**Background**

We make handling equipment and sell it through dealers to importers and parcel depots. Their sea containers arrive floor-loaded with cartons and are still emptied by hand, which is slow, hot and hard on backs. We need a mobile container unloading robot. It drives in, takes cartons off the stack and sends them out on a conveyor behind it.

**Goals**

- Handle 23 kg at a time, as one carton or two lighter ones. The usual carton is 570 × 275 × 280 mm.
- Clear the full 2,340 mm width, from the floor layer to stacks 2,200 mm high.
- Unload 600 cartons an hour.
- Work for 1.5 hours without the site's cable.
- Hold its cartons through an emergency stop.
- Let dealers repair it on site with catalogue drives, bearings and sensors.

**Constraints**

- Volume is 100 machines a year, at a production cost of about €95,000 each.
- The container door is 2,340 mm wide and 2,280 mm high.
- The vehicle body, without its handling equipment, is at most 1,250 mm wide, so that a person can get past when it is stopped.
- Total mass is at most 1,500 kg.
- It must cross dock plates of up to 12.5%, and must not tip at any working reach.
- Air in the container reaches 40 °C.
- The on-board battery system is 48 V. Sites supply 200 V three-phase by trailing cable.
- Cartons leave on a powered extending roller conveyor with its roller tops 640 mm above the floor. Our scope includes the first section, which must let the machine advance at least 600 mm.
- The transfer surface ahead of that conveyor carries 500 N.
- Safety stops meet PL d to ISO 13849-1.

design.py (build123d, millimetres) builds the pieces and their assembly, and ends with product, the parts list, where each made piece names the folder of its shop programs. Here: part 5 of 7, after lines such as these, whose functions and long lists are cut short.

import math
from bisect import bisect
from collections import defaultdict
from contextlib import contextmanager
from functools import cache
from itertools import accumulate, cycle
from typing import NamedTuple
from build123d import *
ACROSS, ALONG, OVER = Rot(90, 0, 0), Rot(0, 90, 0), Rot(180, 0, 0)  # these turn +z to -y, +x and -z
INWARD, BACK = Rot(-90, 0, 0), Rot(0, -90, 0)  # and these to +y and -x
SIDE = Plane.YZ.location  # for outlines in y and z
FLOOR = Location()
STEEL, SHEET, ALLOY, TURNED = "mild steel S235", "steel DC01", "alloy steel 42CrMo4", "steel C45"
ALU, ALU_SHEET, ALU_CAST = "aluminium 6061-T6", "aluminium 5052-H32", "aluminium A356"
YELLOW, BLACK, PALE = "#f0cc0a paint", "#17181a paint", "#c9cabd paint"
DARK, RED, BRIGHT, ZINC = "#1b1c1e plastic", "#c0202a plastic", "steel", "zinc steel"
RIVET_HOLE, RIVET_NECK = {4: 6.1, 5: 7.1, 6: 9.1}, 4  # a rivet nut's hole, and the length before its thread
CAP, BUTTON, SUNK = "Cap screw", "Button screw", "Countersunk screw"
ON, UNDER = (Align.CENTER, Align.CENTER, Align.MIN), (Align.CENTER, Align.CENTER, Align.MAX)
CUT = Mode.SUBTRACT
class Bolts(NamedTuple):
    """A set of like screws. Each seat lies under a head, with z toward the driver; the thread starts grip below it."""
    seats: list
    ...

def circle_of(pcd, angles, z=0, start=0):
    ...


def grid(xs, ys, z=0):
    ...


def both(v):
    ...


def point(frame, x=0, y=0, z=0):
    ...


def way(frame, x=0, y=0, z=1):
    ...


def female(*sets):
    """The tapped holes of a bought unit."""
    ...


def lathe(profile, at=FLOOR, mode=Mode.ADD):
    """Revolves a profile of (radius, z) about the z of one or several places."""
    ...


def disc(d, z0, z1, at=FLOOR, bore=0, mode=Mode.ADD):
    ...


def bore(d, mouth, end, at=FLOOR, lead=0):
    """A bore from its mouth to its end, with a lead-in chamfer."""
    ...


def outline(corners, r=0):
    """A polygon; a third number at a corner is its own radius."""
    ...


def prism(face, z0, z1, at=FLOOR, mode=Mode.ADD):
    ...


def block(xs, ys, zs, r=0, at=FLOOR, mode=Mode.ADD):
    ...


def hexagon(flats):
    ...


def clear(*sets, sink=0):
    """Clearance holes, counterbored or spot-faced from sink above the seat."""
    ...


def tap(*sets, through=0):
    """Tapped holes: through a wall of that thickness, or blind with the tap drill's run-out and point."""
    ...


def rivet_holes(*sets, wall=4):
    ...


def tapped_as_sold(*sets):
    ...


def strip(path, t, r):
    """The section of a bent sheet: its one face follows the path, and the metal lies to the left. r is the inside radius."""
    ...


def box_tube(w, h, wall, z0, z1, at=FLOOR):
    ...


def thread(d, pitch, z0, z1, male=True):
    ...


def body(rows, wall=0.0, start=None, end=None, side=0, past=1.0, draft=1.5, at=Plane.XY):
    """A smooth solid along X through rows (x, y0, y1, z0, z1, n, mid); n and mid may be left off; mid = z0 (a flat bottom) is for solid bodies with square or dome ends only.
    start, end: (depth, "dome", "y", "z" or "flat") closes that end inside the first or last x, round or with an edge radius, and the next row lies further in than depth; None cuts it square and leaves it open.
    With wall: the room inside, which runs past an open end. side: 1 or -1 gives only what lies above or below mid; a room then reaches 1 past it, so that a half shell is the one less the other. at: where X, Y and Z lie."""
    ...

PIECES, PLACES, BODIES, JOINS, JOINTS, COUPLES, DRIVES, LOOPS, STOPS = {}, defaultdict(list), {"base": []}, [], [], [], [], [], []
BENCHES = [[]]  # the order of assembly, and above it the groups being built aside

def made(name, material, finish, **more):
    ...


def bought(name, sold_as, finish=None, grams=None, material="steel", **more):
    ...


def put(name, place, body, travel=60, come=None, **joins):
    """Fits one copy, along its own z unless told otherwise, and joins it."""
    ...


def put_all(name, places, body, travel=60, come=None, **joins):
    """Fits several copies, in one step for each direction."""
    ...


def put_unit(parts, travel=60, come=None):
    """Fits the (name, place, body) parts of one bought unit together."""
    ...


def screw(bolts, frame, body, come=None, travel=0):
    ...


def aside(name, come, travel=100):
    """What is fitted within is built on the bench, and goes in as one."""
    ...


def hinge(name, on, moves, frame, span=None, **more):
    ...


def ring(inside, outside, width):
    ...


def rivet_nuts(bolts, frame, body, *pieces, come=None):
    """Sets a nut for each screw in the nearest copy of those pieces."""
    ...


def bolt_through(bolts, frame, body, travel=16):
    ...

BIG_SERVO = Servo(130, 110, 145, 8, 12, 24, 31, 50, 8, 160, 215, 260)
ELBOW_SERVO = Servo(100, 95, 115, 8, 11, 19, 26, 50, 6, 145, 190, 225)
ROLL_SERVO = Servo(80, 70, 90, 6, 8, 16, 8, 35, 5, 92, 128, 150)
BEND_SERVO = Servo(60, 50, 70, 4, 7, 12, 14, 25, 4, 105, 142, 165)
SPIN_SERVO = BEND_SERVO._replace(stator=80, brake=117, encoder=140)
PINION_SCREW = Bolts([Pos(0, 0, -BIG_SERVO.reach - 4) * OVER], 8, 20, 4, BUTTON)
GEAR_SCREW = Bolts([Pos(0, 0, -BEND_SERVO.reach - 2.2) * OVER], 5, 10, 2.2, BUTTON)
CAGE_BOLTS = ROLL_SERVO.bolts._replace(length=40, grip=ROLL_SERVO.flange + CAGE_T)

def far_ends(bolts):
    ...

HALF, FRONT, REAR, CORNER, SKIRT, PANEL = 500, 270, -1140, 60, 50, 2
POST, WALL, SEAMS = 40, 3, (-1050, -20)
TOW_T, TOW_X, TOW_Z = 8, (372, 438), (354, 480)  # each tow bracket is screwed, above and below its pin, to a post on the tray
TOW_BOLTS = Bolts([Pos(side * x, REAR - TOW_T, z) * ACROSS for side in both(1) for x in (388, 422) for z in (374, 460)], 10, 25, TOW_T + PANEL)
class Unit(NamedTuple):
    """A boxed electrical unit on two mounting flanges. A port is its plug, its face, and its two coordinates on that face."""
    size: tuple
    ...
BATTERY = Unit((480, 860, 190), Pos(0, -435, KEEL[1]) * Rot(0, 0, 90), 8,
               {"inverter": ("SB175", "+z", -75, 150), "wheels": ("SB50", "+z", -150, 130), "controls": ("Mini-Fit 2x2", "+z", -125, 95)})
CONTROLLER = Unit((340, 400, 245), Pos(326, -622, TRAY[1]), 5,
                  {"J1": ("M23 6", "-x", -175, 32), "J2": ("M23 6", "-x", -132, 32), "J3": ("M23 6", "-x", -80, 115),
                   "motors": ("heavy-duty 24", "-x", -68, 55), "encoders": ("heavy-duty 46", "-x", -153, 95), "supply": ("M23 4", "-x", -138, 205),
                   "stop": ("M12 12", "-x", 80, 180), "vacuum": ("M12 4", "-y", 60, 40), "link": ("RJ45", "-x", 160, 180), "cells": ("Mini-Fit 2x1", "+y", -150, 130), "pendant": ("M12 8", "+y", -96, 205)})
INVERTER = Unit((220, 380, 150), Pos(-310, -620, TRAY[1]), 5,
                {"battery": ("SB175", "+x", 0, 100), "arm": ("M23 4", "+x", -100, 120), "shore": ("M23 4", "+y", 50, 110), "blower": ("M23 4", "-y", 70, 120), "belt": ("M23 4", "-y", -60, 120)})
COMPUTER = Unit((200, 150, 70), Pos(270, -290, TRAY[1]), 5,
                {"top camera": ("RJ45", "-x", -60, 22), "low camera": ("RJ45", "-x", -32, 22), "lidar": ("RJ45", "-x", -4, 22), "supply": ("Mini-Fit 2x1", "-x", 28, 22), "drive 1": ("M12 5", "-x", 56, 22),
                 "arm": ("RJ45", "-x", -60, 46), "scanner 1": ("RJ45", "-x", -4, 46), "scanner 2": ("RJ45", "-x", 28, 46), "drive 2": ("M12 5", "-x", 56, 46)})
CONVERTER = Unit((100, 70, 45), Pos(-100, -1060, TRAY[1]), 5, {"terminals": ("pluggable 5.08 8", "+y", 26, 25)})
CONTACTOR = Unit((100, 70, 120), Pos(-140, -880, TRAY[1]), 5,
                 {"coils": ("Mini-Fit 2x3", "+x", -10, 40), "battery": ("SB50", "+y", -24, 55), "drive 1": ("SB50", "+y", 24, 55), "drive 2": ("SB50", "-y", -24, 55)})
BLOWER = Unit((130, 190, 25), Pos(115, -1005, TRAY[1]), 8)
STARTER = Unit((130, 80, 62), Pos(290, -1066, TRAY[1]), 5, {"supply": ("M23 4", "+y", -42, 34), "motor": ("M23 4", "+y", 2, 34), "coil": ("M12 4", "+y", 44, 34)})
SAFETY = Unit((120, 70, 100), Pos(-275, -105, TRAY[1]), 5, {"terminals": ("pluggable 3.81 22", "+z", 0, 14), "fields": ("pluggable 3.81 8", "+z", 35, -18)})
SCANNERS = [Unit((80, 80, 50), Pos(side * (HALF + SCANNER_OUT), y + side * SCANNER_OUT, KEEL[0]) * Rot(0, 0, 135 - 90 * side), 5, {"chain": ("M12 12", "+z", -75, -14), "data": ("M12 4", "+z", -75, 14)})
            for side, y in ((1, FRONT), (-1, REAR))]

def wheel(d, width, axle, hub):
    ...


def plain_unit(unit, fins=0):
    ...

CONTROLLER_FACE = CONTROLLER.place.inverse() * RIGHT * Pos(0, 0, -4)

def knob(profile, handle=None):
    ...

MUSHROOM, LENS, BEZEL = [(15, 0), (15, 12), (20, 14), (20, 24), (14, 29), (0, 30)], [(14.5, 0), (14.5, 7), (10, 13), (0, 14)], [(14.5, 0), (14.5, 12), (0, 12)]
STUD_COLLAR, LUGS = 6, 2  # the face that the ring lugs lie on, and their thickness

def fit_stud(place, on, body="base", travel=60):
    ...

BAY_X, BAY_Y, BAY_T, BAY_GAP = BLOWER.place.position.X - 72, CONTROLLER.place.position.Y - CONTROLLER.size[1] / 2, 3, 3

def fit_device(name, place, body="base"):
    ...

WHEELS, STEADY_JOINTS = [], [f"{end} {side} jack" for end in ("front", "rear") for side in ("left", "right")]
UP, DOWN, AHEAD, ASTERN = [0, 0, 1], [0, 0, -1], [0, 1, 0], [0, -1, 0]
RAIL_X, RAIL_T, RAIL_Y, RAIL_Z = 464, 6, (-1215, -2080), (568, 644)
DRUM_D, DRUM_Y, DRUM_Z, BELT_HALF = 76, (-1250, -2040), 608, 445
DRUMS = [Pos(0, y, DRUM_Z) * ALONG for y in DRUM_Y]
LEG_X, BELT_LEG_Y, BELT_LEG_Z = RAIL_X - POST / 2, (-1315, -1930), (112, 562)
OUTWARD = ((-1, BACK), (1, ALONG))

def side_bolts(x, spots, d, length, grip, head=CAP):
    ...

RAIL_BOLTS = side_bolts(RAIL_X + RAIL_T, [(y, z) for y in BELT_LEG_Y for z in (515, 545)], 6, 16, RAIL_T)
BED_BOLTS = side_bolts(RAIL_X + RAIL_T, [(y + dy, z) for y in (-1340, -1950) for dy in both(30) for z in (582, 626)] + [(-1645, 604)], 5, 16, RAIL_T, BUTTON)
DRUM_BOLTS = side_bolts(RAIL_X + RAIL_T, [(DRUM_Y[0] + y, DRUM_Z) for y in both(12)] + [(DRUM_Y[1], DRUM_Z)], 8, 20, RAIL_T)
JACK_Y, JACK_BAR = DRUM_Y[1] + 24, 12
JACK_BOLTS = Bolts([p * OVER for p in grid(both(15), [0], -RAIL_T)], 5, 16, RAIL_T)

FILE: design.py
JACK_SCREW = Bolts([Pos(0, 17.5, JACK_BAR / 2) * INWARD], 6, 35, 11.5)  # its tip pushes the idler's screw along the slot
JACKS = [Pos(side * (RAIL_X + RAIL_T), JACK_Y, DRUM_Z) * turn for side, turn in OUTWARD]
# hitch and coupler each tow by two pins in upright slots, so that base, belt and conveyor rise and pitch on their own wheels over a dock plate of 12.5%
HITCH_Z, HITCH_T, HITCH_FLOAT, COUPLER_FLOAT, NOD = 442, 8, (-42, 50), (-30, 30), 7.5
LEG_CLAMPS = [Pos(side * (RAIL_X - POST), y, HITCH_Z) * turn for y in BELT_LEG_Y for side, turn in OUTWARD]
LEG_CLAMP_BOLTS = Bolts(grid(both(32), both(25), POST + HITCH_T), 8, 55, POST + HITCH_T)
NODE_Y, NODE_PITCH, NODES = -2185, 115, 6
STAND_OFF, STAND_X = 60, LEG_X - 1.5
STAND_Y = (NODE_Y + STAND_OFF, NODE_Y - (NODES - 1) * NODE_PITCH - STAND_OFF)
HITCH_PIN, HITCH_PIN_SIZE = Pos(0, -1248, 412), (12, 12)  # its shoulder, across and long
COUPLER_PIN = Pos(0, STAND_Y[0], 588)  # close under the first roller, so that the gap there holds as the conveyor pitches
# a pan shuts in the return strand and both drums' nips, and its rear lip fills the gap to the first roller
NIP_GAP, LIP_Z, LIP_END = 3, 612, -2099
PAN_TUBE_Z = BELT_LEG_Z[1] - POST / 2
PAN_BOLTS = Bolts(grid(both(340), BELT_LEG_Y, BELT_LEG_Z[1] + PANEL), 5, 12, PANEL, BUTTON)
ANCHOR_SCREW = Bolts([Pos(0, 13, 2.5)], 4, 12, 2.5, BUTTON)
DRUM_LEAD = Pos(7 - RAIL_X, DRUM_Y[0], DRUM_Z - 19) * OVER
DRUM_ANCHOR = Pos(-330, BELT_LEG_Y[0] + 13, PAN_TUBE_Z - POST / 2) * OVER
BOX_SPACER = 20
BOX_SIZE = (BELT_LEG_Y[0] - BELT_LEG_Y[1] - POST - 2 * BOX_SPACER, 310, 145)
BOX = Plane((BOX_SIZE[2] - RAIL_X + 4, sum(BELT_LEG_Y) / 2, 355), (0, -1, 0), (-1, 0, 0)).location
BOX_BOLTS = Bolts([Pos(-side * (BOX_SIZE[0] / 2 - PANEL), y, BOX_SIZE[2] - 24) * turn for side, turn in OUTWARD for y in (-100, 95)], 6, 35, PANEL + BOX_SPACER)
DOOR = BOX * Pos(0, 0, BOX_SIZE[2] + PANEL)
DOOR_BOLTS = Bolts(grid(both(240), both(BOX_SIZE[1] / 2 - 13)), 4, 12, PANEL, BUTTON)
DOOR_LABEL, DOOR_PLUG = Pos(50, 100), Pos(-160, 25)
DOOR_DEVICES = {"Main switch": Pos(112, 4), "Green lamp": Pos(190, 83), "Selector switch": Pos(190, 17)}
BELT_DRIVE = Unit((110, 150, 100), BOX * Pos(-60, 0, PANEL), 5,
                  {"supply": ("pluggable 5.08 7", "-x", -25, 60), "motor": ("pluggable 5.08 4", "-x", 50, 60), "controls": ("pluggable 3.81 5", "+x", 50, 25)})
BELT_DRIVE_BOLTS = BELT_DRIVE.bolts._replace(grip=3 + PANEL).at(BELT_DRIVE.place)
BOX_EARTH, DOOR_EARTH = BOX * Pos(110, -30, PANEL) * Rot(0, 0, 180), DOOR * Pos(20, -90, -PANEL) * OVER * Rot(0, 0, -90)
BOX_ENTRIES = [Pos(-230, 0), Pos(-230, 90), Pos(215, -90)]  # supply, drum motor, conveyor
GLANDS, GLAND_GRIP = [BOX * p * OVER for p in BOX_ENTRIES], Pos(0, 0, 18)
BOX_ANCHORS = [BOX * Pos(x, y) * OVER * Rot(0, 0, 90) for x, y in ((-230, -125), (215, 40))]
BOX_VENTS = [Pos(BOX_SIZE[0] / 2, y, 62) * SIDE for y in range(-75, 76, 10)]  # in the wall toward the conveyor
DRUM_MOTOR = "drum motor 76 x 900, 200 V 120 W, 0.5 m/s, with planetary gearbox"
IDLER = "crowned idler drum 76 x 900 on sealed bearings"


@made("Belt rail", ALU_SHEET, "#8f9298 paint")
def make_belt_rail():
    (y0, y1), (z0, z1) = RAIL_Y, RAIL_Z
    ears = [c for y in BELT_LEG_Y[::-1] for c in ((y - 22, z0), (y - 22, 500), (y + 22, 500), (y + 22, z0))]
    with BuildPart() as part:
        prism(outline([(y1, z0), *ears, (y0, z0), (y0, z1), (y1, z1)], 6), 0, RAIL_T, SIDE)
        clear(*(b.at(Pos(-RAIL_X, 0)) for b in (RAIL_BOLTS, BED_BOLTS, DRUM_BOLTS, JACK_BOLTS.at(JACKS[1]))))
        block((DRUM_Y[1] - 6, DRUM_Y[1] + 16), (DRUM_Z - 4.6, DRUM_Z + 4.6), (0, RAIL_T), 4.6, SIDE, CUT)  # the belt is tensioned in this slot, which ends before it meets the pan's lip
    return part.part


@made("Jack block", STEEL, ZINC)
def make_jack_block():
    with BuildPart() as part:
        Box(44, JACK_BAR, JACK_BAR, align=ON)
        tap(JACK_BOLTS, JACK_SCREW, through=JACK_BAR)
    return part.part


BED_TOP, BED_T = DRUM_Z + DRUM_D / 2 - 0.5, 2.5
BED_RIBS, RIB_DEEP, RIB_T = [Pos(0, y) for y in range(-1345, -1946, -200)], 40, 5  # they pass between the bed's rivet nuts


@made("Slider bed", "stainless steel 304", "stainless steel")
def make_slider_bed():
    with BuildPart() as part:
        prism(strip([(RAIL_X, 570), (RAIL_X, BED_TOP), (-RAIL_X, BED_TOP), (-RAIL_X, 570)], BED_T, 3), -DRUM_Y[0] + 45, -DRUM_Y[1] - 45, ACROSS)
        rivet_holes(BED_BOLTS)
    return part.part


@made("Bed rib", "stainless steel 304", "stainless steel")
def make_bed_rib():
    """Welded to the bed's sides only, so that the sliding face stays flat."""
    half, top = RAIL_X - BED_T, BED_TOP - BED_T
    with BuildPart() as part:
        prism(outline([(-half, top - RIB_DEEP), (half, top - RIB_DEEP), (half, top, 4), (-half, top, 4)]), *both(RIB_T / 2), ACROSS)
    return part.part


@bought("Belt", "endless PVC conveyor belt 890 x 1815 x 2, inside length within 3", "#38393b plastic", 4000, "rubber")
def make_belt():
    with BuildPart() as part:
        for r, mode in ((DRUM_D / 2 + 2, Mode.ADD), (DRUM_D / 2, CUT)):
            block((DRUM_Y[1] - r, DRUM_Y[0] + r), (DRUM_Z - r, DRUM_Z + r), both(BELT_HALF), r, SIDE, mode)
    return part.part


def axle_bolts(half, spots, bolts):
    return bolts._replace(seats=[turn * Pos(0, y, half + bolts.grip) for turn in (FLOOR, OVER) for y in spots])


def roller_shell(d, half, axle, wall):
    with BuildPart() as part:
        disc(d, *both(half), bore=axle + 0.06)
        bore(d - 2 * wall, *both(half - 14))
    return part.part


def roller_axle(d, half, shell, bolts, motor=0):
    with BuildPart() as part:
        disc(d, *both(half))
        disc(d + 6, shell - 18, shell - 14.05, [FLOOR, OVER])
        if motor:
            disc(motor, 100, 400)
        tapped_as_sold(bolts)
    return part.part


MOTOR_ENDS, IDLER_ENDS = axle_bolts(RAIL_X, both(12), DRUM_BOLTS), axle_bolts(RAIL_X, [0], DRUM_BOLTS)


@bought("Drum motor shaft", DRUM_MOTOR, BRIGHT, 6500, threads=female(MOTOR_ENDS))
def make_drum_motor_shaft():
    return roller_axle(38, RAIL_X, 450, MOTOR_ENDS, 68)


@bought("Drum motor shell", DRUM_MOTOR, ZINC, 5000)
def make_drum_motor_shell():
    return roller_shell(DRUM_D, 450, 38, 3)


@bought("Idler shaft", IDLER, BRIGHT, 2300, threads=female(IDLER_ENDS))
def make_idler_shaft():
    return roller_axle(20, RAIL_X, 450, IDLER_ENDS)


@bought("Idler shell", IDLER, ZINC, 5000)
def make_idler_shell():
    return roller_shell(DRUM_D, 450, 20, 3)


@made("Belt leg", STEEL, BLACK)
def make_belt_leg():
    """Drilled alike on opposite faces, so that one leg serves at every corner."""
    with BuildPart() as part:
        box_tube(POST, POST, WALL, *BELT_LEG_Z)
        bore(RIVET_HOLE[6], *both(POST / 2), [Pos(0, 0, s.position.Z) * ALONG for s in RAIL_BOLTS.seats[:2]] + [Pos(s.position.X + LEG_X, 0, s.position.Z) * ACROSS for s in BOX_BOLTS.at(BOX).seats[:2]])
    return part.part


def cross_tube(leg_x):
    with BuildPart() as part:
        box_tube(POST, POST, WALL, *both(leg_x - POST / 2))
        bore(4.5, 0, POST / 2, ALONG)  # vents it for welding
    return part.part


@made("Cross tube", STEEL, BLACK)
def make_cross_tube():
    return cross_tube(LEG_X)


@made("Pan tube", STEEL, BLACK)
def make_pan_tube():
    place = Pos(0, BELT_LEG_Y[0], PAN_TUBE_Z) * ALONG
    with BuildPart() as part:
        add(cross_tube(LEG_X))
        rivet_holes(PAN_BOLTS.seen_from(place), ANCHOR_SCREW.at(DRUM_ANCHOR).seen_from(place))
    return part.part


@made("Belt pan", SHEET, BLACK)
def make_belt_pan():
    clear_of, floor = DRUM_D / 2 + 2 + NIP_GAP, BELT_LEG_Z[1]
    front = DRUM_Y[0] + clear_of + PANEL
    with BuildPart() as part:
        prism(strip([(DRUM_Y[1] - clear_of, LIP_Z), (LIP_END, LIP_Z), (LIP_END, floor), (front, floor), (front, DRUM_Z)], PANEL, PANEL), *both(RAIL_X - 1), SIDE)
        block((-20, 16), both(9), (0, 40), 5, DRUM_LEAD, CUT)
        clear(PAN_BOLTS)
    return part.part


@made("Stand tube", STEEL, BLACK)
def make_stand_tube():
    return cross_tube(STAND_X)


@made("Leg foot", STEEL, BLACK)
def make_leg_foot():
    with BuildPart() as part:
        block(both(26), both(26), (-LEG_FOOT_T, 0), 5)
        bore(12, 0, -LEG_FOOT_T)
    return part.part


SMALL_CASTER, TALL_CASTER = "swivel castor with 75 wheel and M12 stem, 100 kg", "swivel castor with 160 wheel and M12 stem, 150 kg"
STAND_Z, STAND_TUBES, LEG_FOOT_T, TRAIL = (212, 606), (260, 480), 12, 0.28  # a castor trails by this share of its wheel


def caster_stem():
    with BuildPart() as part:
        lathe([(0, -19), (11, -19), (11, -16.05), (7, -16.05), (7, -5), (23, -5), (23, 0), (6, 0), (6, 16), (0, 16)])
    return part.part


def caster_fork(height, d):
    y, z = -TRAIL * d, d / 2 - height
    with BuildPart() as part:
        prism(outline([(-28, -10), (y - 13, z - 13, 10), (y + 13, z - 13, 10), (24, -10)]), -21, 21, SIDE)
        block(both(18), both(d), (-height, -16), mode=CUT)
        disc(46, -12, -5.05)
        bore(14.06, 0, -16)
        disc(10, -24, 24, Pos(0, y, z) * ALONG)
    return part.part


@bought("Small caster stem", SMALL_CASTER, ZINC, 90, threads=thread(12, 1.75, 0, 16))
def make_small_caster_stem():
    return caster_stem()


@bought("Small caster fork", SMALL_CASTER, ZINC, 210)
def make_small_caster_fork():
    return caster_fork(BELT_LEG_Z[0] - LEG_FOOT_T, 75)


@bought("Small caster wheel", SMALL_CASTER, DARK, 110, "PA6")
def make_small_caster_wheel():
    return wheel(75, 28, 10, 35.8)


@bought("Tall caster stem", TALL_CASTER, ZINC, 90, threads=thread(12, 1.75, 0, 16))
def make_tall_caster_stem():
    return caster_stem()


@bought("Tall caster fork", TALL_CASTER, ZINC, 330)
def make_tall_caster_fork():
    return caster_fork(STAND_Z[0] - LEG_FOOT_T, 160)


@bought("Tall caster wheel", TALL_CASTER, DARK, 480, "PA6")
def make_tall_caster_wheel():
    return wheel(160, 32, 10, 35.8)


def pin_slot(pin, d, travel, x0, x1):
    r = d / 2
    block(both(r + 0.2), (travel[0] - r, travel[1] + r), (x0, x1), r + 0.2, pin * SIDE, CUT)


def tow_bracket(side):
    x, end = RAIL_X - 1, HITCH_PIN.position.Y - 24
    with BuildPart() as part:
        prism(strip([(side * x, end), (side * x, REAR), (side * TOW_X[0], REAR)][::side], TOW_T, 10), *TOW_Z)
        prism(outline([(REAR, TOW_Z[0]), (REAR, TOW_Z[1]), (end, TOW_Z[1], 16), (end, TOW_Z[0], 16)]), *both(HALF), SIDE, Mode.INTERSECT)
        pin_slot(HITCH_PIN, HITCH_PIN_SIZE[0], HITCH_FLOAT, *both(HALF))
        clear(TOW_BOLTS)
    return part.part


@made("Left tow bracket", STEEL, BLACK)
def make_left_tow_bracket():
    return tow_bracket(-1)


@made("Right tow bracket", STEEL, BLACK)
def make_right_tow_bracket():
    return tow_bracket(1)


@made("Hitch plate", STEEL, "#8f9298 paint")
def make_hitch_plate():
    with BuildPart() as part:
        block((BELT_LEG_Y[0] - 38, HITCH_PIN.position.Y + 17), (HITCH_Z - 47, HITCH_Z + 47), (0, HITCH_T), 6, SIDE)
        bore(10, 0, HITCH_T, HITCH_PIN * ALONG)  # M10, for the pin
        clear(LEG_CLAMP_BOLTS.at(Pos(-RAIL_X, 0) * LEG_CLAMPS[1]))
    return part.part


@made("Coupler plate", STEEL, "#8f9298 paint")
def make_coupler_plate():
    y0, y1, y2, z0, z1 = BELT_LEG_Y[1] + 38, STAND_Y[0] + 20, STAND_Y[0] - 20, HITCH_Z - 64, HITCH_Z + 20
    top = COUPLER_PIN.position.Z + COUPLER_FLOAT[1] + 15
    with BuildPart() as part:
        prism(outline([(y2, z0), (y0, z0), (y0, HITCH_Z + 47), (y0 - 90, HITCH_Z + 47), (y0 - 125, z1), (y1, z1, 16), (y1, top, 12), (y2, top, 12)], 6), 0, HITCH_T, SIDE)
        pin_slot(COUPLER_PIN, 10, COUPLER_FLOAT, 0, HITCH_T)
        clear(LEG_CLAMP_BOLTS.at(Pos(-RAIL_X, 0) * LEG_CLAMPS[3]))
    return part.part


@made("Leg clamp", STEEL, BLACK)
def make_leg_clamp():
    """Four screws draw it and a hitch or coupler plate on to a leg"""
    with BuildPart() as part:
        block(both(44), both(37), (-HITCH_T, 0), 6)
        tap(LEG_CLAMP_BOLTS, through=HITCH_T)
    return part.part


@bought("Box spacer", "spacer sleeve 6.4 x 16 x 20", ZINC, 26)
def make_box_spacer():
    return ring(6.4, 16, BOX_SPACER)


@made("Control box", SHEET, BLACK)
def make_control_box():
    w, h, depth = BOX_SIZE
    with BuildPart() as part:
        prism(strip([(-w / 2, depth), (-w / 2, 0), (w / 2, 0), (w / 2, depth)], PANEL, PANEL), *both(h / 2 - 3 * PANEL), ACROSS)
        prism(strip([(22 - h / 2, depth), (-h / 2, depth), (-h / 2, 0), (h / 2, 0), (h / 2, depth), (h / 2 - 22, depth)], PANEL, PANEL), *both(w / 2 - 3 * PANEL), SIDE)
        bore(16.3, 0, PANEL, BOX_ENTRIES)
        block(both(2), both(36), (-PANEL, 0), 2, BOX_VENTS, CUT)
        clear(BOX_BOLTS, BELT_DRIVE_BOLTS.seen_from(BOX))
        rivet_holes(DOOR_BOLTS.at(DOOR).seen_from(BOX), ANCHOR_SCREW.at(*BOX_ANCHORS).seen_from(BOX))
    return part.part


@made("Control box door", SHEET, PALE)
def make_control_box_door():
    with BuildPart() as part:
        block(both(BOX_SIZE[0] / 2 - 3), both(BOX_SIZE[1] / 2), (-PANEL, 0), 6)
        bore(22.5, 0, -PANEL, list(DOOR_DEVICES.values()))
        bore(7, 0, -PANEL, DOOR_PLUG)
        clear(DOOR_BOLTS)
    return part.part


@bought("Label holder", "self-adhesive label holder 80 x 22", "#d8d9d2 plastic", 5, "ABS")
def make_label_holder():
    with BuildPart() as part:
        block(both(40), both(11), (0, 4), 11)
        fillet(part.edges().group_by(Axis.Z)[-1], 1.5)
        block(both(30), both(6), (3, 4), 2, mode=CUT)
    return part.part


@bought("Door plug", "rubber blanking plug for a 7 hole", "#d8d9d2 rubber", 0.4, "rubber NBR")
def make_door_plug():
    with BuildPart() as part:
        lathe([(0, -4), (3, -4), (3.55, -3), (3.55, 0), (5, 0), (5, 1), (4, 1.8), (0, 1.8)])
    return part.part


def gland(cable):
    """With its cap nut run down, so that the claws close on a jacket of that diameter."""
    with BuildPart() as part:
        lathe([(0, -9), (8, -9), (8, 19), (9.4, 19), (7, 24), (0, 24)])
        for z0, z1 in ((0, 5), (8, 19)):
            prism(hexagon(19), z0, z1)
        bore(10.5, -9, 13)
        bore(cable, 13, 24)
    return part.part


@bought("Supply gland", "cable gland M16x1.5 with strain relief, for 5 to 10", DARK, 7, "PA6", threads=thread(16, 1.5, 0, -9))
def make_supply_gland():
    return gland(8)


@bought("Feed gland", "cable gland M16x1.5 with strain relief, for 3 to 7", DARK, 7, "PA6", threads=thread(16, 1.5, 0, -9))
def make_feed_gland():
    return gland(6.2)


@bought("Gland nut", "lock nut M16x1.5 for cable glands", DARK, 2, "PA6", threads=thread(16, 1.5, 0, 5, False))
def make_gland_nut():
    with BuildPart() as part:
        prism(hexagon(22), 0, 5)
        bore(16, 0, 5)
    return part.part


@bought("Cable anchor", "screw-on cable tie saddle for M4", DARK, 2, "PA6")
def make_cable_anchor():
    with BuildPart() as part:
        block(both(8), (-7, 19), (0, ANCHOR_SCREW.grip), 2)
        tie_bridge()
        clear(ANCHOR_SCREW)
    return part.part


@bought("Belt drive", "frequency inverter 200 V 200 W with monitored two-channel safe torque off", "#3a3d42 plastic", 1100, "ABS")
def make_belt_drive():
    return plain_unit(BELT_DRIVE)


# ================================================================ head of the powered scissor conveyor, its far end
# a motor roller lies on each top pivot; two short links hold an idler midway between them, at the same height whatever the stretch
ROLLER_D, ROLLER_HALF, ROLLER_Z, ROLLER_HEAD = 50, 360, 615, 50
LINK, LINK_T, LINK_WIDTH, HANGER_X, OPEN_PITCH = 400, 4, 28, 365, 250
LINK_ANGLE, OPEN_ANGLE = (math.degrees(math.asin(p / LINK)) for p in (NODE_PITCH, OPEN_PITCH))
SPAN, OPEN_SPAN = (math.sqrt(LINK ** 2 - p ** 2) for p in (NODE_PITCH, OPEN_PITCH))
LAYER, SHORT_LINK, END_IDLER = LINK_T + 0.2, LINK / 4, 57
ROLLER_BOLTS = side_bolts(HANGER_X + LINK_T, [(END_IDLER, 0)], 8, 16, LINK_T, BUTTON)
ROLLER_ENDS = axle_bolts(HANGER_X, [0], ROLLER_BOLTS)
TORQUE_BOLTS = Bolts([Pos(-side * (HANGER_X - LINK_T), 0, -48) * turn for side, turn in OUTWARD], 5, 8, LINK_T, BUTTON)
ROLLER_SOCKETS = [Pos(x - ROLLER_HALF, 0, -33) * OVER for x in (37, 13)]  # supply in, and on to the next
ROLLER = "conveyor roller 50 x 720, zinc plated, on a 12 axle tapped M8"
MOTOR_ROLLER = "motor roller 50 x 720, 24 V 30 W, 0.5 m/s, with planetary gearbox, torque arms, and its drive and two sockets in the head"
ROLLER_CONTROL = "roller conveyor controller 200 V to 24 V 240 W with monitored two-channel enable, emergency stop, the rollers' fault reset, run and direction switches, and a socket that passes both stop channels and the safety reset on"
STATION = Unit((180, 300, 130), Plane((200, -2335, 150), (0, 0, 1), (1, 0, 0)).location, 5,
               {"supply": ("M23 4", "+x", -110, 35), "stop": ("M23 12", "+x", -110, 95), "rollers": ("M12 power 4", "+x", -40, 35), "desk": ("M12 8", "+x", 10, 110)})
STATION_KNOBS = [(f"Station {name}", Pos(x, y, STATION.size[2])) for name, x, y in (("stop", 35, 25), ("reset", 35, -40), ("selector", -20, 25), ("selector", -20, -40))]

@bought("Roller axle", ROLLER, ZINC, 640, threads=female(ROLLER_ENDS))
def make_roller_axle():
    return roller_axle(12, HANGER_X, ROLLER_HALF, ROLLER_ENDS)


@bought("Roller shell", ROLLER, ZINC, 1400)
def make_roller_shell():
    return roller_shell(ROLLER_D, ROLLER_HALF, 12, 1.5)


@bought("Motor roller axle", MOTOR_ROLLER, ZINC, 1900, threads=female(ROLLER_ENDS.at(ALONG)))
def make_motor_roller_axle():
    with BuildPart() as part:
        disc(16, *both(HANGER_X), ALONG)
        disc(44, ROLLER_HEAD + 14.05 - ROLLER_HALF, -60, ALONG)
        disc(22, ROLLER_HALF - 18, ROLLER_HALF - 14.05, ALONG)
        block(both(11), (-59, 11), (HANGER_X - LINK_T, HANGER_X), 11, [p * SIDE for p in circle_of(0, 2)])
        tapped_as_sold(ROLLER_ENDS.at(ALONG))
        clear(TORQUE_BOLTS)
    return part.part


@bought("Motor roller head", MOTOR_ROLLER, DARK, 120, "PA6")
def make_motor_roller_head():
    with BuildPart() as part:
        disc(ROLLER_D, LINK_T - HANGER_X, ROLLER_HEAD - ROLLER_HALF - 1, ALONG, 16)
        disc(12, -10, 0, ROLLER_SOCKETS)
    return part.part


@bought("Motor roller shell", MOTOR_ROLLER, ZINC, 1300)
def make_motor_roller_shell():
    with BuildPart() as part:
        add(Pos(ROLLER_HEAD / 2, 0) * ALONG * roller_shell(ROLLER_D, ROLLER_HALF - ROLLER_HEAD / 2, 16, 1.5))
    return part.part


@bought("Station case", ROLLER_CONTROL, BLACK, 4800)
def make_station_case():
    return plain_unit(STATION)


@bought("Station stop", ROLLER_CONTROL, RED, 45, "PA6")
def make_station_stop():
    return knob(MUSHROOM)


@bought("Station reset", ROLLER_CONTROL, RED, 20, "PC")
def make_station_reset():
    return knob(LENS)


@bought("Station selector", ROLLER_CONTROL, DARK, 35, "PA6")
def make_station_selector():
    return knob(BEZEL, (3, 14, 26))


@made("Station plate", STEEL, BLACK)
def make_station_plate():
    (x, y, z), front = STATION.place.position, STAND_Y[0] - POST / 2
    with BuildPart() as part:
        prism(outline([(y - 175, z - 90, 6), (front, z - 90, 6), (front, 280), (front - 40, 280, 6), (front - 90, z + 90, 6), (y - 175, z + 90, 6)]), x - 8, x, SIDE)
        tap(STATION.bolts.at(STATION.place), through=8)
    return part.part


def hanger(wing=()):
    """Takes a motor roller's torque. The lower pivot runs in its slot, which keeps it upright and stops the scissors at both ends."""
    half = LINK_WIDTH / 2
    with BuildPart() as part:
        prism(outline([(-half, half), (-half, -SPAN - 18), (half, -SPAN - 18), *(wing or [(half, half)])], 6), *both(LINK_T / 2), SIDE)
        bore(10.2, *both(LINK_T), ALONG)
        block(both(5.1), (-SPAN - 5.05, 5.05 - OPEN_SPAN), both(LINK_T), 5.1, SIDE, CUT)
        tap(TORQUE_BOLTS.at(Pos(-HANGER_X - LINK_T / 2, 0)), through=LINK_T)
        if wing:
            clear(ROLLER_BOLTS.at(Pos(-HANGER_X - LINK_T / 2, 0)))
    return part.part


@made("Roller hanger", STEEL, ZINC)
def make_roller_hanger():
    return hanger()


@made("Stand hanger", STEEL, BLACK)
def make_stand_hanger():
    half, tube = LINK_WIDTH / 2, STAND_OFF - POST / 2
    return hanger([(half, -180), (tube, -161), (tube, -26), (END_IDLER + half, -half), (END_IDLER + half, half)])


def link(length, holes, boss=0):
    with BuildPart() as part:
        block(both((length + LINK_WIDTH) / 2), both(LINK_WIDTH / 2), both(LINK_T / 2), LINK_WIDTH / 2)
        if boss:
            disc(boss, *both(LINK_T / 2))
        bore(10.2, *both(LINK_T), grid([length * (k / (holes - 1) - 0.5) for k in range(holes)], [0]))
    return part.part


@made("Scissor link", STEEL, ZINC)
def make_scissor_link():
    return link(LINK, 5, 48)


@made("Short link", STEEL, ZINC)
def make_short_link():
    return link(SHORT_LINK, 2)


@made("Stand leg", STEEL, BLACK)
def make_stand_leg():
    with BuildPart() as part:
        box_tube(POST, POST, WALL, *STAND_Z)
        bore(10.1, *both(POST / 2), Pos(0, 0, COUPLER_PIN.position.Z) * ALONG)
    return part.part


@bought("Leg cap", "ribbed tube plug for 40 x 40 x 3", DARK, 9, "PP")
def make_leg_cap():
    with BuildPart() as part:
        block(both(POST / 2), both(POST / 2), (0, 3), WALL + 1)
        box_tube(POST - 2 * WALL + 0.06, POST - 2 * WALL + 0.06, 2, -12, 0)
    return part.part


def shoulder_screw(length, d=10):
    """ISO 7379"""
    male, threaded, head, high, key = {10: (8, 11, 16, 7, 5), 12: (10, 16, 18, 9, 6)}[d]
    with BuildPart() as part:
        lathe([(0, -length - threaded), (male / 2, -length - threaded), (male / 2, -length), (d / 2 - 0.02, -length), (d / 2 - 0.02, 0), (head / 2, 0), (head / 2, high - 0.5), (head / 2 - 0.5, high), (0, high)])
        prism(hexagon(key), high - 4, high, mode=CUT)
    return part.part


@bought("Hitch pin", "shoulder screw 12 x 12, M10", ZINC, 36, threads=thread(10, 1.5, -HITCH_PIN_SIZE[1], -HITCH_PIN_SIZE[1] - 16))
def make_hitch_pin():
    return shoulder_screw(*HITCH_PIN_SIZE[::-1])


@bought("End pivot", "shoulder screw 10 x 12.6, M8", ZINC, 21, threads=thread(8, 1.25, -3 * LAYER, -3 * LAYER - 11))
def make_end_pivot():
    return shoulder_screw(3 * LAYER)


@bought("Middle pivot", "shoulder screw 10 x 8.4, M8", ZINC, 19, threads=thread(8, 1.25, -2 * LAYER, -2 * LAYER - 11))
def make_middle_pivot():
    return shoulder_screw(2 * LAYER)


@bought("Coupler pin", "shoulder screw 10 x 50, M8", ZINC, 44, threads=thread(8, 1.25, -50, -61))
def make_coupler_pin():
    return shoulder_screw(50)


@bought("Pivot spacer", "spacer washer 10.2 x 20 x 4", ZINC, 7)
def make_pivot_spacer():
    return ring(10.2, 20, LINK_T)


FRAME, HEAD = "belt frame", "head stand"


def fit_trestle(name, y, body, half, leg, zs, tubes, caster, d):
    """Two legs, their cross tubes and feet, MIG welded. The casters screw into the feet."""
    legs = put_all(leg, grid(both(half), [y]), body)
    bars = [put(tube, Pos(0, y, z) * ALONG, body, 60, AHEAD, weld=legs) for tube, z in tubes]
    for side, x, post in zip(("left", "right"), both(half), legs):
        put("Leg foot", Pos(x, y, zs[0]), body, 20, DOWN, weld=post)
        swivel, roll, stem, hub = f"{name} {side} swivel", f"{name} {side} wheel", Pos(x, y, zs[0] - LEG_FOOT_T), Pos(x, y - TRAIL * d, d / 2) * ALONG
        WHEELS.append([roll, put_unit([(f"{caster} stem", stem, body), (f"{caster} fork", stem, swivel), (f"{caster} wheel", hub, roll)], 25, DOWN)[2]])
        hinge(swivel, body, swivel, stem)
        hinge(roll, swivel, roll, hub)
    return bars


def fit_rail(side, x):
    with aside(f"belt rail {side + 1}", way(JACKS[side]), 30):
        put("Belt rail", Pos(x, 0), FRAME)
        put("Jack block", JACKS[side], FRAME, 20)
        screw(JACK_BOLTS, JACKS[side], FRAME)


def fit_plates(name, clamps):
    for x, clamp in zip((-RAIL_X - HITCH_T, RAIL_X), clamps):
        put("Leg clamp", clamp, FRAME, 20, way(clamp, z=-1))
        put(name, Pos(x, 0), FRAME, 20, way(clamp))
        screw(LEG_CLAMP_BOLTS, clamp, FRAME)


def towed(name, on, body, pin, travel, between):
    """The floor under its own castors sets its height and pitch."""
    JOINTS.append({"name": name, "type": "turn-slide", "on": on, "moves": body, "at": point(pin), "axis": UP, "about": [1, 0, 0], "range": {"slide": travel, "turn": both(NOD)}, "holds_by": "load"})
    STOPS.extend({"joint": name + ".slide", "at": at, "between": between} for at in travel)


def fit_belt():
    for name in ("Left tow bracket", "Right tow bracket"):
        bracket = put(name, FLOOR, "base", 40, ASTERN)
    screw(TOW_BOLTS, FLOOR, "base")
    with aside("belt module", ASTERN, 200):
        for name, y in zip(("belt front", "belt rear"), BELT_LEG_Y):
            with aside(name + " legs", DOWN):
                fit_trestle(name, y, FRAME, LEG_X, "Belt leg", BELT_LEG_Z, (("Cross tube", 160), ("Pan tube", PAN_TUBE_Z)), "Small caster", 75)
        rivet_nuts(BOX_BOLTS, BOX, FRAME, "Belt leg")
        rivet_nuts(RAIL_BOLTS, FLOOR, FRAME, "Belt leg")
        with aside("control box", way(BOX), 200):
            box = put("Control box", BOX, FRAME)
            fit_stud(BOX_EARTH, box, FRAME, 200)
            rivet_nuts(DOOR_BOLTS, DOOR, FRAME, "Control box")
            rivet_nuts(ANCHOR_SCREW.at(*BOX_ANCHORS), FLOOR, FRAME, "Control box")
            for name, place in zip(("Supply gland", "Feed gland", "Feed gland"), GLANDS):
                put(name, place, FRAME, 20)
            put_all("Gland nut", [BOX * p * Pos(0, 0, PANEL) for p in BOX_ENTRIES], FRAME, 200)
        put_all("Box spacer", [s * OVER for s in far_ends(BOX_BOLTS.at(BOX))], FRAME, 60, way(BOX))
        screw(BOX_BOLTS, BOX, FRAME)
        put("Belt drive", BELT_DRIVE.place, FRAME, 200)
        bolt_through(BELT_DRIVE_BOLTS, FLOOR, FRAME)
        rivet_nuts(ANCHOR_SCREW, DRUM_ANCHOR, FRAME, "Pan tube")
        put_all("Cable anchor", [DRUM_ANCHOR, *BOX_ANCHORS], FRAME, 30)
        screw(ANCHOR_SCREW.at(DRUM_ANCHOR, *BOX_ANCHORS), FLOOR, FRAME)
        rivet_nuts(PAN_BOLTS, FLOOR, FRAME, "Pan tube")
        put("Belt pan", FLOOR, FRAME)
        screw(PAN_BOLTS, FLOOR, FRAME)
        fit_rail(1, RAIL_X)
        with aside("slider bed", UP):
            put_all("Bed rib", BED_RIBS, FRAME, 80, DOWN, weld=put("Slider bed", FLOOR, FRAME))
            rivet_nuts(BED_BOLTS, FLOOR, FRAME, "Slider bed")
        shells = []
        for name, body, place in zip(("Drum motor", "Idler"), ("belt drum", "belt idler"), DRUMS):
            shells.append(put_unit([(name + " shaft", place, FRAME), (name + " shell", place, body)], 100, UP))
            hinge(body, FRAME, body, place)
        belt = put("Belt", FLOOR, FRAME, 950, [-1, 0, 0])
        fit_rail(0, -RAIL_X - RAIL_T)
        for bolts in (RAIL_BOLTS, BED_BOLTS, DRUM_BOLTS, JACK_SCREW.at(*JACKS)):
            screw(bolts, FLOOR, FRAME)
        fit_plates("Hitch plate", LEG_CLAMPS[:2])
        fit_plates("Coupler plate", LEG_CLAMPS[2:])
    pins = put_all("Hitch pin", [HITCH_PIN * Pos(-side * (RAIL_X - HITCH_PIN_SIZE[1]), 0) * turn for side, turn in OUTWARD], FRAME, 35)
    towed("hitch", "base", FRAME, HITCH_PIN, HITCH_FLOAT, [pins[0], bracket])
    COUPLES.append({"follows": "belt idler", "drive": "belt drum", "between": [shells[1][1], shells[0][1]], "belt": belt})
    DRIVES.append({"joint": "belt drum", "by": shells[0], "rated": 9, "peak": 18, "speed": 750, "brake": False})


def close_belt():
    with aside("box door", way(DOOR), 80):
        fit_stud(DOOR_EARTH, put("Control box door", DOOR, FRAME), FRAME)
        for name, spot in DOOR_DEVICES.items():
            fit_device(name, DOOR * spot, FRAME)
        put("Label holder", DOOR * DOOR_LABEL, FRAME, 20, glue="Control box door-1")
        put("Door plug", DOOR * DOOR_PLUG, FRAME, 20, press="Control box door-1")
    screw(DOOR_BOLTS, DOOR, FRAME)


TOP_PIVOTS = [Pos(0, NODE_Y - k * NODE_PITCH, ROLLER_Z) for k in range(NODES)]


def conveyed(turn):
    """The belt's drum turned that far, and the motor rollers at the same surface speed."""
    return {"belt drum": turn, **{f"motor roller {k + 1}": round(turn * DRUM_D / ROLLER_D) for k in range(NODES)}}


def fit_idler(name, place, body):
    put_unit([("Roller axle", place * ALONG, body), ("Roller shell", place * ALONG, name)], 60, UP)
    hinge(name, body, name, place * ALONG)


def fit_rollers():
    nodes, carriers = TOP_PIVOTS, [HEAD] + [f"hangers {k}" for k in range(2, NODES)] + ["tail stand"]
    inner, outer, short_inner, short_outer = ([f"{layer} links {k + 1}" for k in range(NODES - 1)] for layer in ("inner", "outer", "short inner", "short outer"))
    spot = lambda back, down: Pos(0, -back * NODE_PITCH, -down * SPAN)  # in a cell, from its top pivot
    middle, low, hangers = spot(1 / 2, 1 / 2), spot(0, 1), grid(both(HANGER_X + LINK_T / 2), [0])
    at_layer = lambda place, n, more=0: [place * Pos(side * (HANGER_X + n * LAYER + more), 0) * turn for side, turn in OUTWARD]

    def pivot(place, body, layers):
        screws = put_all("End pivot" if layers == 3 else "Middle pivot", at_layer(place, 3), body, 30)
        put_all("Lock nut M8", [p * OVER for p in at_layer(place, 3 - layers)], body, 15)
        return screws[0]

    for body, y, top in ((HEAD, STAND_Y[0], nodes[0]), (carriers[-1], STAND_Y[1], nodes[-1] * Rot(0, 0, 180))):
        with aside(body, ASTERN):
            bars = fit_trestle(body, y, body, STAND_X, "Stand leg", STAND_Z, [("Stand tube", z) for z in STAND_TUBES], "Tall caster", 160)
            for k, x in enumerate(both(STAND_X), len(PLACES["Stand leg"]) - 1):
                put("Leg cap", Pos(x, y, STAND_Z[1]), body, 20, press=f"Stand leg-{k}")
            put_all("Stand hanger", [top * p for p in hangers], body, 40, way(top * ACROSS), weld=bars[1])
            fit_idler(body + " idler", top * Pos(0, END_IDLER), body)
            screw(ROLLER_BOLTS, top, body)
            if body == HEAD:
                put("Station plate", FLOOR, body, 40, ASTERN, weld=bars[0])
                put_unit([("Station case", STATION.place, body), *((name, STATION.place * p, body) for name, p in STATION_KNOBS)], 400, ASTERN)
                screw(STATION.bolts, STATION.place, body)
    pins = put_all("Coupler pin", [COUPLER_PIN * Pos(side * (STAND_X - POST / 2 + 50), 0) * turn for side, turn in OUTWARD], HEAD, 70)
    put_all("Lock nut M8", [COUPLER_PIN * Pos(side * (STAND_X - POST / 2), 0) * turn * OVER for side, turn in OUTWARD], HEAD, 15)
    towed("coupler", FRAME, HEAD, COUPLER_PIN, COUPLER_FLOAT, [pins[0], "Coupler plate-1"])
    for k, (node, body) in enumerate(zip(nodes, carriers), 1):
        if 1 < k < NODES:
            put_all("Roller hanger", [node * p for p in hangers], body, 480)
        roll = f"motor roller {k}"
        parts = put_unit([("Motor roller axle", node, body), ("Motor roller shell", node, roll), ("Motor roller head", node, body)], 90, UP)
        screw(TORQUE_BOLTS, node, body)
        hinge(roll, body, roll, node * ALONG)
        DRIVES.append({"joint": roll, "by": parts[:2], "rated": 1, "peak": 2.5, "speed": 1150, "brake": False})
    for layer, bodies, shorts, slant, spacers in ((1, inner, short_inner, -1, ((nodes[0] * low, outer[0]), (nodes[-1], carriers[-1]))), (2, outer, short_outer, 1, ((nodes[0], HEAD), (nodes[-1] * low, inner[-1])))):
        for node, body, short in zip(nodes, bodies, shorts):
            for name, centre, on in (("Scissor link", middle, body), ("Short link", spot(1 / 2 - slant / 8, 1 / 8), short)):
                put_all(name, at_layer(node * centre * Rot(slant * LINK_ANGLE, 0, 0), layer, LINK_T / 2), on, 20)
        for place, body in spacers:
            put_all("Pivot spacer", at_layer(place, layer), body, 20)
    lows = []
    for k, node in enumerate(nodes):
        put_all("End pivot", at_layer(node, 3), carriers[k], 30)
        lows.append(pivot(node * low, inner[k - 1] if k else outer[0], 3))
        LOOPS.append({"between": [carriers[k], inner[k - 1] if k else outer[0]], "type": "slot", "along": UP, "at": point(node * low, HANGER_X + 2), "axis": [1, 0, 0]})
    for k, node in enumerate(nodes[:-1]):
        fore, apex, aft = (node * spot(*p) for p in ((1 / 4, 1 / 4), (1 / 2, 0), (3 / 4, 1 / 4)))
        for place, body in ((node * middle, inner[k]), (fore, inner[k]), (aft, outer[k])):
            pivot(place, body, 2)
        if k:
            hinge(inner[k], carriers[k], inner[k], node * BACK)
            LOOPS.append({"between": [outer[k], inner[k - 1]], "at": point(node * low, HANGER_X + 10), "axis": [1, 0, 0]})
        else:
            hinge("stretch", HEAD, inner[0], node * BACK, [0, round(OPEN_ANGLE - LINK_ANGLE, 2)], holds_by="hand")  # in use the base draws it out against the rest of the conveyor
        hinge(outer[k], inner[k], outer[k], node * middle * ALONG)
        hinge(carriers[k + 1], outer[k], carriers[k + 1], nodes[k + 1] * ALONG)
        hinge(short_outer[k], inner[k], short_outer[k], fore * ALONG)
        hinge(short_inner[k], short_outer[k], short_inner[k], apex * ALONG)
        LOOPS.append({"between": [short_inner[k], outer[k]], "at": point(aft, HANGER_X + 8), "axis": [1, 0, 0]})
        hinge(axle := f"idler axle {k + 1}", short_outer[k], axle, apex * ALONG)
        fit_idler(f"idler {k + 1}", apex, axle)
        put_all("Pivot spacer", at_layer(apex, 0), axle, 40, UP)
        put_all("End pivot", at_layer(apex, 3), axle, 30)
    STOPS.extend({"joint": "stretch", "at": at, "between": [lows[0], "Stand hanger-1"]} for at in (0, round(OPEN_ANGLE - LINK_ANGLE, 2)))


class Loom:
    """One harness, laid after the step that was listed last."""

    def __init__(self, name):
        self.words = {"name": name, "ends": {}, "holds": {}, "runs": [], "wires": [], "cables": []}

    def __enter__(self):
        return self

    def __exit__(self, *_):
        HARNESSES.append({k: v for k, v in self.words.items() if v} | {"after": BENCHES[0][-1]["put"][-1]})

    def end(self, name, on, by, place, **more):
        self.words["ends"][name] = {"on": on, "by": by, "at": point(place), "out": way(place), "row": way(place, 1, 0, 0), **more}

    def port(self, name, on, unit, port, **more):
        self.end(name, on, unit.ports[port][0], unit.place * unit.mouth(port), **more)

    def ports(self, name, on, place, spots):
        """One end for several hoses."""
        self.end(name, on, "fitting", place, pins={str(k): point(place * spot) for k, spot in enumerate(spots, 1)})

    def stud(self, name, on, by, place):
        self.end(name, on, by, place * ALONG * Rot(0, 0, 180))

    def board(self, on, sockets):
        self.words["ends"] |= {ref: {"board": on, "ref": ref} for ref in sockets}

    def hold(self, name, by, place, **more):
        self.words["holds"][name] = {"by": by, "at": point(place), "along": way(place), **more}

    def tie(self, name, on, place, d, body="base", come=None):
        """Sticks a mount on that copy, and ties a bundle of that diameter to it along x."""
        self.tie_to(name, put("Tie mount", place, body, 30, come, glue=on), place, d)

    def tie_to(self, name, mount, place, d):
        self.words["holds"][name] = {"tie": mount, "at": point(place, z=MOUNT_HIGH + d / 2), "along": way(place, 1, 0, 0)}

    def run(self, start, length, end, *points, frame=FLOOR, **more):
        led = [p if isinstance(p, list) else point(frame, *p) for p in points]
        self.words["runs"].append({"via": [start, length, *led, end], **more})

    def cable(self, kind, start, end, *cores, **more):
        """cores: (net, pin at the start, pin at the end, amps), in the colours' order."""
        rows = [[net, str(a), str(b), "green-yellow" if net == "PE" else colour, amps] for (net, a, b, amps), colour in zip(cores, cycle(CORE_COLOURS))]
        self.words["cables"].append({"kind": kind, "from": start, "to": end, **({"cores": rows} if rows else {}), **more})

    def wire(self, *words):
        self.words["wires"].append(list(words))

    def bond(self, pin, length, name, stud, place, mm2=1):
        """Earths a panel by its own stud."""
        self.stud(name, stud, "ring M6", place * Pos(0, 0, STUD_COLLAR))
        self.run(pin.split(".")[0], length, name)
        self.wire("PE", pin, name + ".1", f"{mm2} mm2 green-yellow")


def cores(nets, amps, first=1, prefix=""):
    return [(net if net == "PE" else prefix + net, first + k, k + 1, 0 if net == "PE" else 0.8 if "BRAKE" in net else amps) for k, net in enumerate(nets.split())]


def from_socket(socket, pins, amps):
    return [(socket[2].split()[pin - 1], pin, k + 1, amps) for k, pin in enumerate(pins)]


HARNESSES, MOUNT_HIGH = [], 7
CORE_COLOURS = ("brown", "black", "grey", "blue", "white", "red", "pink", "violet", "orange", "yellow", "green")
MOTOR_CORES, ENCODER_CORES, MAINS = "U V W PE BRAKE+ BRAKE-", "5V 0V DATA+ DATA- CELL+ CELL-", "L1 L2 L3 PE"
# cable, the controller's socket and its first pin, amps at rated torque; J1 and J2 give 0.74 N m an amp, and draw 33 and 44 A at their peaks
MOTOR_CABLES = {"J1": ("4x4+2x0.5", "J1", 1, 14), "J2": ("4x4+2x0.5", "J2", 1, 18), "J3": ("6x1.5", "J3", 1, 9), "J4": ("6x0.5", "motors", 1, 4), "J5": ("6x0.5", "motors", 7, 3.5), "J6": ("6x0.5", "motors", 13, 2.5)}
HOSE_KIND = "black PU vacuum hose {}x{}"
ETHERNET, CAN_BUS = dict(d=6, amps=0.3), "CAN_H CAN_L CAN_0V"
JACK_CORES = [("+48V_RUN", 2, 2, 3.2), ("0V", 3, 3, 3.2), ("CAN_H", 4, 4, 0.05), ("CAN_L", 5, 5, 0.05)]  # CiA 303 pins


def tie_bridge():
    block(both(6), both(5), (2.5, MOUNT_HIGH))
    block(both(3), both(5), (2.5, 5), mode=CUT)


@bought("Tie mount", "self-adhesive cable tie mount 28 x 28", DARK, 2, "PA6")
def make_tie_mount():
    with BuildPart() as part:
        block(both(14), both(14), (0, 2.5), 2)
        tie_bridge()
    return part.part
